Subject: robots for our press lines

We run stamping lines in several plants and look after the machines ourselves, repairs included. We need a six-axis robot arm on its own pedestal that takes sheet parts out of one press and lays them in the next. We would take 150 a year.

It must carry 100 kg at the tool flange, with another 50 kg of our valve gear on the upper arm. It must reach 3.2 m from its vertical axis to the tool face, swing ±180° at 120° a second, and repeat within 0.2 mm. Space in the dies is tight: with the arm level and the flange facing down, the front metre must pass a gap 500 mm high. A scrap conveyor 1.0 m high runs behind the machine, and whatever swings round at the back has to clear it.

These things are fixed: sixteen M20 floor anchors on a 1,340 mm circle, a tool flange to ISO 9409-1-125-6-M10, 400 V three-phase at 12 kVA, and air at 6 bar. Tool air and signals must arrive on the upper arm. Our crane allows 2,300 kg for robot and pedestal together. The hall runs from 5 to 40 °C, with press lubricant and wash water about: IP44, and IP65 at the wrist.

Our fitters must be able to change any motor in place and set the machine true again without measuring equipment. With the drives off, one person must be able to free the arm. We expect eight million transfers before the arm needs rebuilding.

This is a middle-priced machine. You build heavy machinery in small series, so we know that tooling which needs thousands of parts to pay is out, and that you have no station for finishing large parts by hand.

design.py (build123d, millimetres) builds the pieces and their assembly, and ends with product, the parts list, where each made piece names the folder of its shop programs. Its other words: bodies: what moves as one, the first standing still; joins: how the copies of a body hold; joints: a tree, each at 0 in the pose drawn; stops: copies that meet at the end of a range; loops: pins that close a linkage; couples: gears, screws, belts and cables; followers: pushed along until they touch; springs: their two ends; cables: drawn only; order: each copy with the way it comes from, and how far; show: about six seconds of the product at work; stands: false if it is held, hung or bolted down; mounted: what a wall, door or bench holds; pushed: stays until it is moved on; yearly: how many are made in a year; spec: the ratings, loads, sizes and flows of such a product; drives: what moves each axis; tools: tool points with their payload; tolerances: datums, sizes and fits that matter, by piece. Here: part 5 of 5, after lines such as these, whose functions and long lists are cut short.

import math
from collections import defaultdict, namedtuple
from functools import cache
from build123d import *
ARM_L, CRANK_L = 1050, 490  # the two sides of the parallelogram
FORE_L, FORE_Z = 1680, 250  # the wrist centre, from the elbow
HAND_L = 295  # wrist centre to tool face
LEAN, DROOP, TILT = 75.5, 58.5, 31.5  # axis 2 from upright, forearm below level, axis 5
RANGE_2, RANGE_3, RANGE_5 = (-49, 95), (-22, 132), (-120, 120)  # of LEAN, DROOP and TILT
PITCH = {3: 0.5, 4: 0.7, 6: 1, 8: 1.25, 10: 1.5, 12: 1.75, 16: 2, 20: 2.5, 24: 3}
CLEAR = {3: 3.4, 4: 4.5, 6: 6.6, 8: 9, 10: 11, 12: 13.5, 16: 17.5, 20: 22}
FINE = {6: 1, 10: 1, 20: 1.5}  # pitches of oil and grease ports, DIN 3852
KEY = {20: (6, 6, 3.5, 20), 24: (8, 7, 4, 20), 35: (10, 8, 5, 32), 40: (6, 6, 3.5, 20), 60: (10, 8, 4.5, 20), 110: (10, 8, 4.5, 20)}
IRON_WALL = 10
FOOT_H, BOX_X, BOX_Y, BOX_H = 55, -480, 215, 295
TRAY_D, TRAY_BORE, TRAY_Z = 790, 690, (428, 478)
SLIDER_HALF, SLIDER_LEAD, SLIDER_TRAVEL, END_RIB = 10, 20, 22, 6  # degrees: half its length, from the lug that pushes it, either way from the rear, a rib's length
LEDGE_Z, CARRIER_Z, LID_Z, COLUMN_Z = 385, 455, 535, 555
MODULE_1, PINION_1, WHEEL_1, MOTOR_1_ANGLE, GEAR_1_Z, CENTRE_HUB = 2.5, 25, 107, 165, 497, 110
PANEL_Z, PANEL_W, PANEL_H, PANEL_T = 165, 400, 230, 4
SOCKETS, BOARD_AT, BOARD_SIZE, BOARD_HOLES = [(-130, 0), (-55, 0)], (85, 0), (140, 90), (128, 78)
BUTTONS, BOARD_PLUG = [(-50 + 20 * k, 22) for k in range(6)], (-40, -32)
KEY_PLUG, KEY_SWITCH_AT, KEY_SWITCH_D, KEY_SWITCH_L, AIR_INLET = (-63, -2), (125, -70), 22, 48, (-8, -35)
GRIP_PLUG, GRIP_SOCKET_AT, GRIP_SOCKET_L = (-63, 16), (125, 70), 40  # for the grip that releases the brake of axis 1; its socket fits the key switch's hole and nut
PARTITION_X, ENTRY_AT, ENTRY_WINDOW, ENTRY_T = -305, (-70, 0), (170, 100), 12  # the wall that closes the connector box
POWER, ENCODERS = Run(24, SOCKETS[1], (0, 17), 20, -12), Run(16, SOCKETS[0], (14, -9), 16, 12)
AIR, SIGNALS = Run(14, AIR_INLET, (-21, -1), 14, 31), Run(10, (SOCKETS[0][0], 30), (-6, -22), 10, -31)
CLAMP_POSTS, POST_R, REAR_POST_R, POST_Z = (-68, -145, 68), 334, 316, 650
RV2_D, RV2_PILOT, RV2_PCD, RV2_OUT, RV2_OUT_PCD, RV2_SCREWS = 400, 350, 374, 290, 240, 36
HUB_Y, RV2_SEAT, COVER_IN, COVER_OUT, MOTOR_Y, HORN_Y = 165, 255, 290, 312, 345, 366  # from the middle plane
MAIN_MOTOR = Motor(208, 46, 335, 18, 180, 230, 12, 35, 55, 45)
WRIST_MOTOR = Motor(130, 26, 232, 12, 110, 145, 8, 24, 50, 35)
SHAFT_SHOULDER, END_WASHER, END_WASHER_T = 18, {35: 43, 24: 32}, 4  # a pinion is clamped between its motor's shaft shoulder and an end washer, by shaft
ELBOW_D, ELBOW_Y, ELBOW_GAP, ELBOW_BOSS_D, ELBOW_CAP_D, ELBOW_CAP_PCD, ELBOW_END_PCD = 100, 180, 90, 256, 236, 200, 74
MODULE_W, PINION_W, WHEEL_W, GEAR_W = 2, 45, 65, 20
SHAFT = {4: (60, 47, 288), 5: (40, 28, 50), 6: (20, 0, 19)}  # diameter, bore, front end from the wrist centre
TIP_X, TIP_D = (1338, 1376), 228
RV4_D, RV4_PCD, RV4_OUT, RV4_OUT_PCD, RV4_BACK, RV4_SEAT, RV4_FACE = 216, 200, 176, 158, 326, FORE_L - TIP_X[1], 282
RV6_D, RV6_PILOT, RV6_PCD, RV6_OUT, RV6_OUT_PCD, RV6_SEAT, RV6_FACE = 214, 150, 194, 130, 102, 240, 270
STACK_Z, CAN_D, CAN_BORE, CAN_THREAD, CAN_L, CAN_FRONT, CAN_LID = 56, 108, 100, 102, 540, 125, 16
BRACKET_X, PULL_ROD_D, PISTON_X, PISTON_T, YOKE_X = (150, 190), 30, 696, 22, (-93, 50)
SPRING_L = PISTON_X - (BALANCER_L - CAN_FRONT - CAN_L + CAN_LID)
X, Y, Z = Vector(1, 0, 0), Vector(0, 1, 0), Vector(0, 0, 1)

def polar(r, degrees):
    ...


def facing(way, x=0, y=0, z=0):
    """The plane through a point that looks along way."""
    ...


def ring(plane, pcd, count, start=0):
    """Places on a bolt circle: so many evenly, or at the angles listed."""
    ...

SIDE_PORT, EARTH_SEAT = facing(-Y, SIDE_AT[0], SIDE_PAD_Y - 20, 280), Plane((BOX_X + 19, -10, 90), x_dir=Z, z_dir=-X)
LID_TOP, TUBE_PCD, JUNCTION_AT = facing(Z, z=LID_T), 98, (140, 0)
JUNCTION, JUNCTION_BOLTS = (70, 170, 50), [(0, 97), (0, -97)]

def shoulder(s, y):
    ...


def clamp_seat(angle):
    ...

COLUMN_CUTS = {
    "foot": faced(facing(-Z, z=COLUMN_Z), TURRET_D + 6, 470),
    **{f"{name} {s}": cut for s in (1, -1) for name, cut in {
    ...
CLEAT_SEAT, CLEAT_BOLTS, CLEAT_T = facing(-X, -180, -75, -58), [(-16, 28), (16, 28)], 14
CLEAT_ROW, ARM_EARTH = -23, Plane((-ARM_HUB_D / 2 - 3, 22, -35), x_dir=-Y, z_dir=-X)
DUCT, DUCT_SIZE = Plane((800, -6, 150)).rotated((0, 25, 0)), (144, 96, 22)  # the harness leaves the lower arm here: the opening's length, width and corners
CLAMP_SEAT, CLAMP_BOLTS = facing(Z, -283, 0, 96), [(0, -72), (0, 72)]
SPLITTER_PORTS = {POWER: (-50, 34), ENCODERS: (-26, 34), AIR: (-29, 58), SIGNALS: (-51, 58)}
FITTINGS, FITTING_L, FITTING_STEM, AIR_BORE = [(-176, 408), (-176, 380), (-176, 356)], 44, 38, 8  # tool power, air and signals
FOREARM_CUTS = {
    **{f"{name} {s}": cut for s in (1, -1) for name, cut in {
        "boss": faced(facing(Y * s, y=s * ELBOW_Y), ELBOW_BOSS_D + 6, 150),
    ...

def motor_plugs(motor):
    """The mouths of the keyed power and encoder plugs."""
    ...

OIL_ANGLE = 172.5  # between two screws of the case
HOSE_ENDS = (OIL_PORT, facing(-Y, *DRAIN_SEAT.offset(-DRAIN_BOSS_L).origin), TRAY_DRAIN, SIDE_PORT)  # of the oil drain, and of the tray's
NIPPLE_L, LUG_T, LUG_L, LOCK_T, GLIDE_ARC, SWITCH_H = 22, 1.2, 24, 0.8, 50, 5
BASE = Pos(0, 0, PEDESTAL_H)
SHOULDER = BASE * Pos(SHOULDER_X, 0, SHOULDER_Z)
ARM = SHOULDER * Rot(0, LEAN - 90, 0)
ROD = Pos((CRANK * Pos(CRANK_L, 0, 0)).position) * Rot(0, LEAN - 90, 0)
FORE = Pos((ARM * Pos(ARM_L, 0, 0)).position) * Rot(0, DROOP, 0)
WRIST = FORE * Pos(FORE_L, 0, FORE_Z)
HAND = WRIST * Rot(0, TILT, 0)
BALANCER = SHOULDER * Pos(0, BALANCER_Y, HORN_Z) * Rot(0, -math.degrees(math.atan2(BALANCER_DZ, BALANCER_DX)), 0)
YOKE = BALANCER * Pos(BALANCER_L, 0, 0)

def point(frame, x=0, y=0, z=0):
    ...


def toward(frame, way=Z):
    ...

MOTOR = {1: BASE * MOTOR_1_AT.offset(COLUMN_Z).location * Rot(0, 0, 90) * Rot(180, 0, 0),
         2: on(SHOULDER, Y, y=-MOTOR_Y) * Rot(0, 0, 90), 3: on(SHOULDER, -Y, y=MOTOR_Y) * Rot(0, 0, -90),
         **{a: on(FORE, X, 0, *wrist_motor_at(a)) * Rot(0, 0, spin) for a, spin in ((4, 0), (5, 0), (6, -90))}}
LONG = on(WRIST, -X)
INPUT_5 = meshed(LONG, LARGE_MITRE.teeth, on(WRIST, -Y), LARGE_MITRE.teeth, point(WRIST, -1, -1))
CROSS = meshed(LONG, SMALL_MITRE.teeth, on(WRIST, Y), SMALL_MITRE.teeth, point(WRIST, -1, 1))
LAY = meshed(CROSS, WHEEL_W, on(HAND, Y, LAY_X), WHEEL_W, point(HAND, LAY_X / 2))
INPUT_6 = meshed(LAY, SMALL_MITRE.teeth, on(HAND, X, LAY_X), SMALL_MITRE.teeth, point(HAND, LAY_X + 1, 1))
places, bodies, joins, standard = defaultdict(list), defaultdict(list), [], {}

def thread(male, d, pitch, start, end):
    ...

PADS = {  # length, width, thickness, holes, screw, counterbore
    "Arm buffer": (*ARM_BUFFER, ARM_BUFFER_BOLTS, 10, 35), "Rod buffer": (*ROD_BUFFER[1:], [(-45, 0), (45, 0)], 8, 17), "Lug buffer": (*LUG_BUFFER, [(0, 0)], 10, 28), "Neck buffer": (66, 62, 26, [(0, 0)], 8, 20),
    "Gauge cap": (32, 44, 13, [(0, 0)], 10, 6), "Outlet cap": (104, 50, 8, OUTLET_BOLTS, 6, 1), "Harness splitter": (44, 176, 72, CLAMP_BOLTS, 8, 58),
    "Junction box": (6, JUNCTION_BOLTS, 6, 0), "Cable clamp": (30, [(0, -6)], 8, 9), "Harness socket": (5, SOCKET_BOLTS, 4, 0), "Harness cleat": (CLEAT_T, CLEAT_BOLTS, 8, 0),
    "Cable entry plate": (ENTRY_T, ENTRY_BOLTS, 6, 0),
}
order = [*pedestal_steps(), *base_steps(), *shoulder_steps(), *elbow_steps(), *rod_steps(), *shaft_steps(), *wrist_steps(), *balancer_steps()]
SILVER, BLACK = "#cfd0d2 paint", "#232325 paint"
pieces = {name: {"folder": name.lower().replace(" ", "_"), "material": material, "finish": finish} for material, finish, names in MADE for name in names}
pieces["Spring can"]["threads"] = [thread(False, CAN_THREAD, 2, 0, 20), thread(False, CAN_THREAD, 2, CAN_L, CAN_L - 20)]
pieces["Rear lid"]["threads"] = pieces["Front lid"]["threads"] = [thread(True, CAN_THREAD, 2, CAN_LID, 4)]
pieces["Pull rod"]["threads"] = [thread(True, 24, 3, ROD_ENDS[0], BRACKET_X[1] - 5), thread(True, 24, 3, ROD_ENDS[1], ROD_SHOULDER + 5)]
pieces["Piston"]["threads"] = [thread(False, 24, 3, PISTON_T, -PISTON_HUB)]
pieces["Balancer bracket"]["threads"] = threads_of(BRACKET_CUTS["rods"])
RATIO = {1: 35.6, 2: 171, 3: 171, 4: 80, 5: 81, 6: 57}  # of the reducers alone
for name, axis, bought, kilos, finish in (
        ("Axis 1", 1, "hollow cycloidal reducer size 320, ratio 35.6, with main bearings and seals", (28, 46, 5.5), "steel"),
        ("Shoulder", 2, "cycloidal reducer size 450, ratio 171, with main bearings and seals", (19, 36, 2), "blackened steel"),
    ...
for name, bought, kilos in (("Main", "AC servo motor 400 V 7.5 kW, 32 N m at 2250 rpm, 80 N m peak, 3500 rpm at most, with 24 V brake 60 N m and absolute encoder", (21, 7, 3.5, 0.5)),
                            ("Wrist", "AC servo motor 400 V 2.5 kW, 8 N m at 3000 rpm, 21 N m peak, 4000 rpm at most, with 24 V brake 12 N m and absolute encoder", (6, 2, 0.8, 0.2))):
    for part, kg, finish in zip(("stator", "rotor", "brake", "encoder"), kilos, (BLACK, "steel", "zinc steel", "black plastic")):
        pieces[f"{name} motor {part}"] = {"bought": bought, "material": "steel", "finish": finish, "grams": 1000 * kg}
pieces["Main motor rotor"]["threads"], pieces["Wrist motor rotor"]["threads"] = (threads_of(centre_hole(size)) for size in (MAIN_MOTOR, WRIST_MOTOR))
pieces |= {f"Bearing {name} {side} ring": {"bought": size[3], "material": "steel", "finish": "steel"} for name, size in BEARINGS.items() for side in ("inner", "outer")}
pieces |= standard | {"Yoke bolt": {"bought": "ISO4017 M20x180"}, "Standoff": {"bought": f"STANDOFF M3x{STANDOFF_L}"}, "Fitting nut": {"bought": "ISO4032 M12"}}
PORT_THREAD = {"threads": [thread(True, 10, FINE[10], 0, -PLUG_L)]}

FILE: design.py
pieces |= {name: {"bought": bought, "material": material, "finish": finish, **more} for name, bought, material, finish, more in (
    *[(f"Key {w}x{h}x{length}", f"parallel key DIN 6885 A {w}x{h}x{length}", "steel", "steel", {}) for w, h, _, length in KEY.values()],
    ("Needle bearing HK4020", "drawn cup needle bearing HK4020, greased", "steel", "steel", {}),
    ("Needle bearing RNA4902", "needle bearing RNA4902-2RS, 20x28x13", "steel", "steel", {}),
    ("Thrust bearing", "needle thrust bearing AXK2035 with two AS washers", "steel", "steel", {}),
    ("Wave spring", "wave spring washer 20.4x26.8x0.5, free height 4.5, 120 N at 2.8", "spring steel", "blackened steel", {"flexible": True}),
    ("Circlip", "circlip DIN 471 20x1.2", "spring steel", "blackened steel", {}),
    ("Small shim", "laminated shim 20x28x1, peeled to suit", "steel", "steel", {}),
    ("Large shim", "laminated shim 55x65x1, peeled to suit", "steel", "steel", {}),
    ("Oil plug", "screw plug DIN 906 M10x1 taper", "steel", "blackened steel", PORT_THREAD),
    ("Breather", "breather plug M10x1 taper, with dipstick", "brass", "brass", PORT_THREAD),
    ("Grease nipple", "grease nipple DIN 71412 A M6", "steel", "zinc steel", {"threads": [thread(True, 6, FINE[6], 0, -5.5)]}),
    ("Sealing ring", "sealing ring DIN 7603 A 20x26x1.5", "copper", "copper", {}),
    ("Key switch", "key switch 22 mm IP65, spring return, 1 NO and 2 NC, 24 V 6 A", "PA6", "chrome", {"threads": [thread(True, KEY_SWITCH_D, 1, 0, -16)]}),
    ("Grip socket", "panel socket 22 mm IP65, 8 poles, with bridge plug for two stop channels", "PA6", "black plastic", {"threads": [thread(True, KEY_SWITCH_D, 1, 0, -16)]}),
    ("Switch nut", "panel nut M22x1", "brass", "chrome", {"threads": [thread(False, KEY_SWITCH_D, 1, 0, 6)]}),
    ("Cable entry plate", "split cable entry plate IP65 with gasket, for 24, 16, 14 and 10 mm", "PA6", "black plastic", {}),
    ("Duct liner", "edge protection profile, cut to length", "rubber", "grey plastic", {}),
    ("Foot diamond pin", "diamond locating pin 16x40", "steel", "steel", {}),
    ("Guide ring", "piston guide tape 1.5x9.7, cut to length", "PTFE", "black plastic", {"flexible": True}),
    ("Glide pad", "self-adhesive glide strip 60x50x2.7", "POM", "black plastic", {}),
    ("Button cap", "silicone sealing cap with plunger, for a 12 mm hole", "silicone", "black rubber", {}),
    ("Trunk grommet", "split cable grommet for a 66 mm bore, lines of 24, 16, 14 and 10 mm", "rubber", "black rubber", {}),
    ("Toothed washer", "toothed lock washer DIN 6798 A 8.4", "spring steel", "zinc steel", {}),
    ("Earth lug", "ring terminal M8, 6 mm2", "brass", "zinc steel", {}),
    ("Hose nipple", "crimp hose nipple M10x1 taper", "brass", "brass", PORT_THREAD),
    ("Diamond pin", "diamond locating pin 10x24", "steel", "steel", {}),
    ("Pin washer", "shaft end washer 9x43x4", "steel", "zinc steel", {}),
    *[(f"{kind} pinion washer", f"shaft end washer {CLEAR[8]}x{END_WASHER[size.shaft]}x{END_WASHER_T}, hardened", "steel", "blackened steel", {}) for kind, size in (("Main", MAIN_MOTOR), ("Wrist", WRIST_MOTOR))],
    ("Guide bush", "bronze plain bearing 30x34x16", "phosphor bronze", "bronze", {}),
    *[(f"{where} seal", f"rotary shaft seal {size} FKM", "rubber FKM", "black rubber", {}) for where, size in (
        ("Centre", "75x90x8"), ("Elbow", "120x140x13"), ("Rod", "50x68x7"), ("Shaft", "60x80x8"), ("Shaft 5", "40x47x4"), ("Shaft 6", "20x28x4"), ("Trunnion", "75x95x5"))],
    *[(f"{where} buffer", f"polyurethane stop buffer on a steel plate, {'x'.join(map(str, PADS[where + ' buffer'][:3]))}", "rubber", "black rubber", {}) for where in ("Arm", "Rod", "Lug", "Neck")],
    ("Gauge cap", "protective cap for a dial gauge seat", "PA6", "black plastic", {}),
    ("Outlet cap", "blanking plate for a valve seat", "aluminium", BLACK, {}),
    ("Cable clamp", "twin cable clamp 15 and 11 mm", "PA6", "black plastic", {}),
    ("Harness cleat", "split cable entry plate for 20, 16, 14 and 10 mm", "PA6", "black plastic", {}),
    ("Junction box", "harness junction box with keyed plugs, 600 V 40 A", "aluminium", BLACK, {"grams": 900}),
    ("Harness splitter", "harness splitter with keyed plugs, 600 V 20 A, and a push-in air union, 10 bar", "aluminium", SILVER, {"grams": 800}),
    ("Harness socket", "heavy-duty connector size 24B, keyed, 690 V 40 A", "aluminium", "grey paint", {"grams": 350}),
    ("Drain plug", "drain plug DIN 910 M20x1.5", "steel", "blackened steel", {"threads": [thread(True, 20, FINE[20], 0, -14)]}),
    ("Bulkhead fitting", "bulkhead coupling M12 for tool air and signals", "brass", "chrome", {"threads": [thread(True, 12, PITCH[12], 0, -FITTING_STEM)]}))}


def hinge(name, parent, child, frame, way=Z, **more):
    return {"name": name, "type": "hinge", "on": parent, "moves": child, "at": frame.position, "axis": toward(frame, way), **more}


def geared(follows, drive, ratio, *between, **more):
    return {"follows": follows, "drive": drive, "ratio": ratio, "between": between, **more}


SPUR_W = WHEEL_W / PINION_W
joints = [
    hinge("axis 1", "base", "column", BASE * Pos(0, 0, LEDGE_Z), range=[-180, 180]),  # the stop slider comes to its rib 2 degrees further on
    hinge("stop slider", "base", "stop slider", BASE * Pos(0, 0, TRAY_Z[1]), range=[0, 2 * SLIDER_TRAVEL]),
    # Axes 2 and 3 limit each other: the controller, and buffers beyond it, keep crank and lower arm 50 to 150 degrees apart; it keeps the tie rod off motor 1,
    # and the wrist off base and pedestal. The wrist centre so reaches 3.04 m and the flange 3.33 m. Each range is listed whole
    hinge("axis 2", "column", "lower arm", SHOULDER * Pos(0, -RV2_SEAT, 0), Y, range=[a - LEAN for a in RANGE_2]),
    hinge("axis 3", "column", "crank", SHOULDER * Pos(0, RV2_SEAT, 0), Y, range=[a - DROOP for a in RANGE_3]),
    hinge("elbow", "lower arm", "forearm", FORE, Y),
    hinge("rod pivot", "crank", "tie rod", ROD, Y),
    hinge("axis 4", "forearm", "wrist", WRIST * Pos(-RV4_FACE, 0, 0), X, range=[-200, 200]),
    hinge("axis 5", "wrist", "hand", WRIST, Y, range=[a - TILT for a in RANGE_5]),
    hinge("axis 6", "hand", "flange", HAND * Pos(RV6_SEAT, 0, 0), X, range=[-200, 200]),
    hinge("balancer pivot", "column", "balancer", BALANCER, Y),
    {"name": "balancer stroke", "type": "slide", "on": "balancer", "moves": "cans", "at": point(BALANCER, PISTON_X), "axis": toward(BALANCER, X), "range": [-158, 66]},  # the lower arm ends it
    hinge("centre gear", "column", "centre gear", BASE * Pos(0, 0, LEDGE_Z)),
    *[hinge(f"rotor {a}", "column" if a < 4 else "forearm", f"rotor {a}", MOTOR[a]) for a in MOTOR],
    *[hinge(f"shaft {a}", "forearm", f"shaft {a}", LONG) for a in SHAFT],
    hinge("input 5", "wrist", "input 5", INPUT_5), hinge("cross shaft", "wrist", "cross shaft", CROSS),
    hinge("lay shaft", "hand", "lay shaft", LAY), hinge("input 6", "hand", "input 6", INPUT_6),
]
# The wrist is a differential: shaft 5 also turns once with each turn of axis 4, shaft 6 with axes 4 and 5, and the cross shaft with axis 5.
couples = [
    geared("centre gear", "axis 1", -RATIO[1], "Axis 1 reducer input-1", "Axis 1 reducer carrier-1", unit=True),
    geared("rotor 1", "centre gear", WHEEL_1 / PINION_1, "Axis 1 pinion-1", "Axis 1 wheel-1"),
    geared("rotor 2", "axis 2", RATIO[2], "Shoulder reducer input-1", "Shoulder reducer carrier-1", unit=True),
    geared("rotor 3", "axis 3", -RATIO[3], "Shoulder reducer input-2", "Shoulder reducer carrier-2", unit=True),
    geared("shaft 4", "axis 4", RATIO[4], "Axis 4 reducer input-1", "Axis 4 reducer carrier-1", unit=True),
    geared("input 5", "axis 5", -RATIO[5], "Axis 5 reducer input-1", "Axis 5 reducer carrier-1", unit=True),
    geared("shaft 5", "input 5", -1, "Large mitre gear-1", "Large mitre gear-2"),
    geared("input 6", "axis 6", RATIO[6], "Axis 6 reducer input-1", "Axis 6 reducer carrier-1", unit=True),
    geared("lay shaft", "input 6", -1, "Small mitre gear-3", "Small mitre gear-4"),
    geared("cross shaft", "lay shaft", -1, "Axis 6 wheel-2", "Axis 6 wheel-3"),
    geared("shaft 6", "cross shaft", -1, "Small mitre gear-1", "Small mitre gear-2"),
    *[geared(f"rotor {a}", f"shaft {a}", SPUR_W, f"Axis {a} pinion-1", f"Axis {a} wheel-1") for a in SHAFT],
]
# With 100 kg on the flange and 50 kg on the forearm, weight asks at most 4220 N m of axis 2 (6080 without the balancer) and 3870 of axis 3.
RATINGS = {1: (3100, 7800, 120), 2: (4400, 11000, 108), 3: (4400, 11000, 120), 4: (640, 1220, 190), 5: (750, 1900, 190), 6: (410, 1000, 250)}  # N m rated and peak, degrees a second


def registered(depth, *seats, bores=()):
    """A shoulder reducer's screw holes are held to its register."""
    face, register = seats[0].from_local_coords((RV2_D / 2 - 4, 0, 0)), seats[0].from_local_coords((RV2_D / 2, 0, 5))
    holes = [{"at": at.origin, "position": 0.2} for seat in seats for at in ring(seat.offset(depth), RV2_PCD, RV2_SCREWS, 5)]
    return {"general": "ISO 2768-mK", "datums": [face, register], "features": [*holes, *bores]}


def in_line(*seats):
    return [{"at": seat.at.from_local_coords((seat.d / 2, 0, seat.high / 2)), "size": "H7", "position": 0.05} for seat in seats]


tolerances = {
    "Column": registered(-8, shoulder(-1, RV2_SEAT), shoulder(1, RV2_SEAT), bores=in_line(COLUMN_CUTS["pilot 1"], COLUMN_CUTS["pilot -1"])),
    "Forearm": {"general": "ISO 2768-mK", "datums": [[0, ELBOW_Y, 85], [0, ELBOW_Y - 16, 75]],
                "features": [*in_line(FOREARM_CUTS["bearing 1"], FOREARM_CUTS["bearing -1"]), {"at": [TIP_X[1], 0, FORE_Z + RV4_PCD / 2], "place": 0.1}]},
    "Shoulder cover": registered(4, facing(Z, z=COVER_IN)),
    "together": [["Forearm", "Motor plate"], ["Turntable", "Gear lid"], ["Gear lid", "Column"], ["Hand", "Near cheek"], ["Base", "Zeroing arm"]],  # dowel holes
}


def way_through(body, frame, *marks):
    """Points of a cable on one body: place and direction."""
    return [[body, point(frame, *mark[:3]), toward(frame, Vector(mark[3:]).normalized())] for mark in marks]


def plugged(axis, lead):
    at = MOTOR[axis] * motor_plugs(MAIN_MOTOR if axis < 4 else WRIST_MOTOR)[lead].location
    return way_through("column" if axis < 4 else "forearm", at, (0, 0, 0, 0, 0, -1))


def cable(d, *runs):
    return {"d": d, "finish": "black rubber", "through": [mark for run in runs for mark in run]}


# Supply rails, all from the control cabinet through the two sockets of the base:
#   X1, 400 V three-phase from six servo drives: axes 1 to 3 15 A rated and 40 A peak on 4 mm2, axes 4 to 6 5 A and 15 A on 1.5 mm2, each with its earth.
#   X1, 24 V from six brake outputs, 1.2 A each, in the motors' power cables. The brake-release board lies on the same lines, behind diodes. Its 24 V 2 A come only
#   while the drives are off, and only while the key switch is held: one hand turns the key, which also opens both stop channels, and the other presses a button.
#   From the key switch the stop channels run on over the board and through the bridge plug in the grip's socket. The release grip goes in that plug's place and leaves them open,
#   so the drives stay off; it takes its 24 V ahead of the key, and feeds only the brake of axis 1, only while it is squeezed.
#   X2, 8 V 0.2 A and a data pair for each of the six encoders; in a cable of their own, 24 V 2 A and the signals for the tool.
# Tool air, 6 bar, has its own coupling on the connector plate, and a hose from there through the splitter's union to the middle fitting on the forearm.
# The earth pin of X1 has a screw of its own in the base, and the lower arm an earth lead; column and forearm are earthed through their motors.
# The harness hangs in a loop in the pedestal, and twists along the 1.1 m that rise from there through the cable tube: 165 degrees a metre.
# The junction box feeds motors 1 to 3 and, through the lower arm, the splitter for motors 4 to 6.
# The stop buttons are on cabinet and pendant: two channels take the torque off all drives and let the brakes fall in.
JUNCTION_TOP, JUNCTION_SIDE = COLUMN_Z + JUNCTION[2], JUNCTION[1] / 2
SPLITTER, SOCKET_BACK = FORE * CLAMP_SEAT.location, BOX_X + 22 - PANEL_T
BOARD_BACK, KEY_Y, KEY_Z = BOX_X + 9, KEY_SWITCH_AT[0], PANEL_Z - KEY_SWITCH_AT[1]


def trunk(line, start=SOCKET_BACK):
    """From the connector plate through the entry plate, round the loop, and up through the grommet."""
    (u, v), (x, y) = line.entry, line.tube
    return [*way_through("base", BASE, *[(at, u, PANEL_Z - v, 1, 0, 0) for at in (start, PARTITION_X + IRON_WALL)], (-185 - v, u, 50, 0, 0, -1),
                         (-320 - v, u, -400, 0, 0, -1), (-320 - v, u, -560, 0, 0, -1), (-160, (u + y) / 2, -720 - x, 1, (y - u) / 320, 0), (x, y, -560, 0, 0, 1)),
            *way_through("column", BASE, (x, y, LID_Z, 0, 0, 1), (x, y, JUNCTION_TOP, 0, 0, 1))]


def shoulder_loop(across):
    """Slack for axis 2."""
    y = CLEAT_SEAT.origin.Y + 12 + across
    return way_through("column", BASE, (230, y, 705, 1, 0, 0), (325, y, 795, 0, 0, 1), (230, y, 880, -1, 0, 0), (135, y, 960, 0, 0, 1))

def branch(line):
    """From the column through the lower arm, with slack for the elbow, to the splitter."""
    u = line.across
    return [*shoulder_loop(u), *way_through("lower arm", ARM * CLEAT_SEAT.location, (u, CLEAT_ROW, CLEAT_T / 2, 0, 0, -1)),
            *way_through("lower arm", ARM, (0, u - 70, -20, 1, 0, 0), (230, u - 50, 115, 1, 0.1, 0), (520, u - 20, -135, 1, 0.1, 0)),
            *way_through("lower arm", ARM * DUCT.location, (0, u, 0, 0.7, 0, 1)),
            *way_through("forearm", FORE, (-152, u - 40, -20, 0.3, 0, 1), (-155, u - 40, 80, -0.35, 0, 1)), *way_through("forearm", SPLITTER, (22, *SPLITTER_PORTS[line], -1, 0, 0))]


def arch(d, port, k, fitting):
    """From the splitter over the wrist motors to a fitting."""
    y, z = FITTINGS[fitting]
    return cable(d, way_through("forearm", SPLITTER, (-22, *port, -1, 0, 0.5)),
                 way_through("forearm", FORE, (-422 - 10 * k, -62 - 8 * abs(k), 272, 0, -0.2, 1), (-305, -132 - 3 * abs(k), 402 + 12 * k, 1, -0.4, 0.15),
                             (-140, -172, z + 14, 1, -0.1, -0.14), (-FITTING_L, y, z, 1, 0, 0)))


def hose_end(k, way):
    return way_through("base", BASE * HOSE_ENDS[k].location, (0, 0, NIPPLE_L, 0, 0, way))


def earth_lead(run, body, seat):
    return cable(5, run, way_through(body, seat, (LUG_L, 0, LUG_T / 2, -1, 0, 0))) | {"finish": "green plastic"}


cables = [
    cable(8, way_through("base", BASE, (SOCKET_BACK, SOCKETS[1][0], PANEL_Z - 38, 1, 0, 0), (BOX_X + 70, -5, PANEL_Z, 0, 1, 0.7),
                         (BOARD_BACK, BOARD_AT[0] + BOARD_PLUG[0], PANEL_Z - BOARD_PLUG[1], -1, 0, 0))),
    cable(6, way_through("base", BASE, (BOX_X - PANEL_T + KEY_SWITCH_L, KEY_Y, KEY_Z - 4, 1, 0, 0), (BOX_X + 85, 80, PANEL_Z + 30, 0, -1, -0.6),
                         (BOARD_BACK, BOARD_AT[0] + KEY_PLUG[0], PANEL_Z - KEY_PLUG[1], -1, 0, 0))),
    cable(6, way_through("base", BASE, (BOX_X - PANEL_T + KEY_SWITCH_L, KEY_Y, KEY_Z + 4, 1, 0, 0), (BOX_X + 110, 0, KEY_Z + 4, 0, -1, 0), (SOCKET_BACK, SOCKETS[0][0], PANEL_Z + 40, -1, 0, 0))),
    cable(6, way_through("base", BASE, (BOX_X - PANEL_T + GRIP_SOCKET_L, GRIP_SOCKET_AT[0], PANEL_Z - GRIP_SOCKET_AT[1], 1, 0, 0), (BOX_X + 85, 80, PANEL_Z - 43, 0, -1, 0.55),
                         (BOARD_BACK, BOARD_AT[0] + GRIP_PLUG[0], PANEL_Z - GRIP_PLUG[1], -1, 0, 0))),
    earth_lead(way_through("base", BASE, (SOCKET_BACK, SOCKETS[1][0], PANEL_Z + 45, 1, 0, 0), (BOX_X + 48, -30, PANEL_Z + 20, 0, 0.5, -1)), "base", BASE * EARTH_SEAT.location),
    earth_lead([*way_through("column", BASE, (130, -14, JUNCTION_TOP, 0, 0, 1)), *shoulder_loop(49), *way_through("lower arm", ARM * ARM_EARTH.location, (LUG_L + 22, 0, 30, 0, 0, -1))],
               "lower arm", ARM * ARM_EARTH.location),
    cable(10, hose_end(0, 1), way_through("base", BASE, (*polar(250, OIL_ANGLE), 305, 0, 0, -1)), hose_end(1, -1)), cable(10, hose_end(2, 1), hose_end(3, -1)),
    cable(AIR.trunk, trunk(AIR, BOX_X - PANEL_T + FITTING_STEM), branch(AIR)), arch(18, SPLITTER_PORTS[AIR], -1, 1),
    cable(SIGNALS.trunk, trunk(SIGNALS), branch(SIGNALS)), arch(18, SPLITTER_PORTS[SIGNALS], 1, 0), arch(9, (-70, 58), -3.5, 2)]
for lead, (line, main, wrist) in enumerate(((POWER, 15, 11), (ENCODERS, 11, 8))):
    k, (x, y) = 1 - 2 * lead, line.tube
    cables += [
        cable(line.trunk, trunk(line), way_through("column", BASE, *[(x + 75 - u, y, JUNCTION_TOP + v, v, 0, u) for u, v in (polar(75, a) for a in range(45, 181, 45))])),
        cable(main, way_through("column", BASE, (107, -50 - 12 * k, 590, -1, 0, 0), (-120, -150, 620 + 20 * k, -1, 0, 0)), plugged(1, lead)),
        cable(line.branch, way_through("column", BASE, (130, -58 - 12 * k, JUNCTION_TOP, 0, 0, 1)), branch(line)),
        cable(wrist, way_through("forearm", SPLITTER, (-22, 58 + 8 * k, 24, -1, 0, 0)), way_through("forearm", FORE, (-400, 105 + 8 * k, 165, 0, 0.7, 1), (-320, 158, 205 - 12 * k, 1, 0.2, -0.1)), plugged(4, lead)),
        cable(wrist, way_through("forearm", SPLITTER, (-22, 20 + 8 * k, 24, -1, 0, 0)), way_through("forearm", FORE, (-425 - 40 * k, 55, 205 + 10 * k, 0, 0.3, 1), (-290, 131, 280 - 12 * k, 1, 0.4, 0.5)), plugged(5, lead)),
        cable(wrist, way_through("forearm", SPLITTER, (0, -42 - 10 * k, 72, 0, 0, 1)), plugged(6, lead))]
    for axis, s in ((2, -1), (3, 1)):
        clamp, u = BASE * clamp_seat(s * CLAMP_POSTS[-1]).location, -16 * k
        cables.append(cable(main, way_through("column", BASE, (JUNCTION_AT[0] - s * u, s * JUNCTION_SIDE, 590, 0, s, 0)), way_through("column", clamp, (u, 70, 16, 0, -1, 0), (u, -18, 16, 0, -1, 0)),
                            way_through("column", BASE, (195 - s * u, s * 385, 770, 0.6, 0, 1), (345 - s * u, s * 400, 900, 1, 0, 0.75)), plugged(axis, lead)))

product = {
    "name": "Six-axis press-line robot arm, 100 kg at 3.2 m, on a pedestal",
    "yearly": 150,
    "pieces": pieces,
    "bodies": dict(bodies),
    "joins": joins,
    "joints": joints,
    "loops": [{"between": ["tie rod", "forearm"], "at": point(ROD, ARM_L), "axis": Y}, {"between": ["cans", "lower arm"], "at": YOKE.position, "axis": Y}],
    "couples": couples,
    "followers": [{"joint": "stop slider", "between": ["Stop slider-1", "Lug buffer-1", "Lug buffer-2"], "pushed": True}],
    "stops": [{"joint": "stop slider", "at": at, "between": ["Stop slider-1", "Base-1"]} for at in (0, 2 * SLIDER_TRAVEL)],
    "springs": [{"copy": f"{size} spring-{k + 1}", "from": ["cans", point(BALANCER, PISTON_X - SPRING_L, 0, z)], "to": ["balancer", point(BALANCER, PISTON_X, 0, z)]}
                for size in ("Outer", "Inner") for k, z in enumerate((STACK_Z, -STACK_Z))],
    "drives": [{"joint": f"axis {a}", "by": [f"{'Main' if a < 4 else 'Wrist'} motor {part}-{(a - 1) % 3 + 1}" for part in ("stator", "rotor")],
                "rated": rated, "peak": peak, "speed": speed, "brake": True, **({"with": f"axis {a - 1}"} if a > 4 else {})} for a, (rated, peak, speed) in RATINGS.items()],
    "tools": [{"on": "Tool flange-1", "at": point(HAND, HAND_L), "payload_kg": 100}],
    "cables": cables,
    "tolerances": tolerances,
    "order": order,
    "show": [{"move": {"axis 2": -35, "axis 3": -32, "axis 5": 32}, "seconds": 1.2},
             {"move": {"axis 1": 95, "axis 2": -60, "axis 3": -45, "axis 5": 45, "axis 6": 95}, "seconds": 1.6},
             {"move": {"axis 2": -18, "axis 3": -38, "axis 5": 38}, "seconds": 1},
             {"move": {"axis 1": 30, "axis 2": -80, "axis 3": -55, "axis 4": 90, "axis 5": -20, "axis 6": -110}, "seconds": 1.6},
             {"move": {f"axis {a}": 0 for a in RATINGS}, "seconds": 1.4}],
    "stands": False,
    "mounted": ["Sole ring-1"],
    "spec": {"grams": 1_250_000 + 595_000, "volts": 400, "watts": 12000, "ip": 44},
}
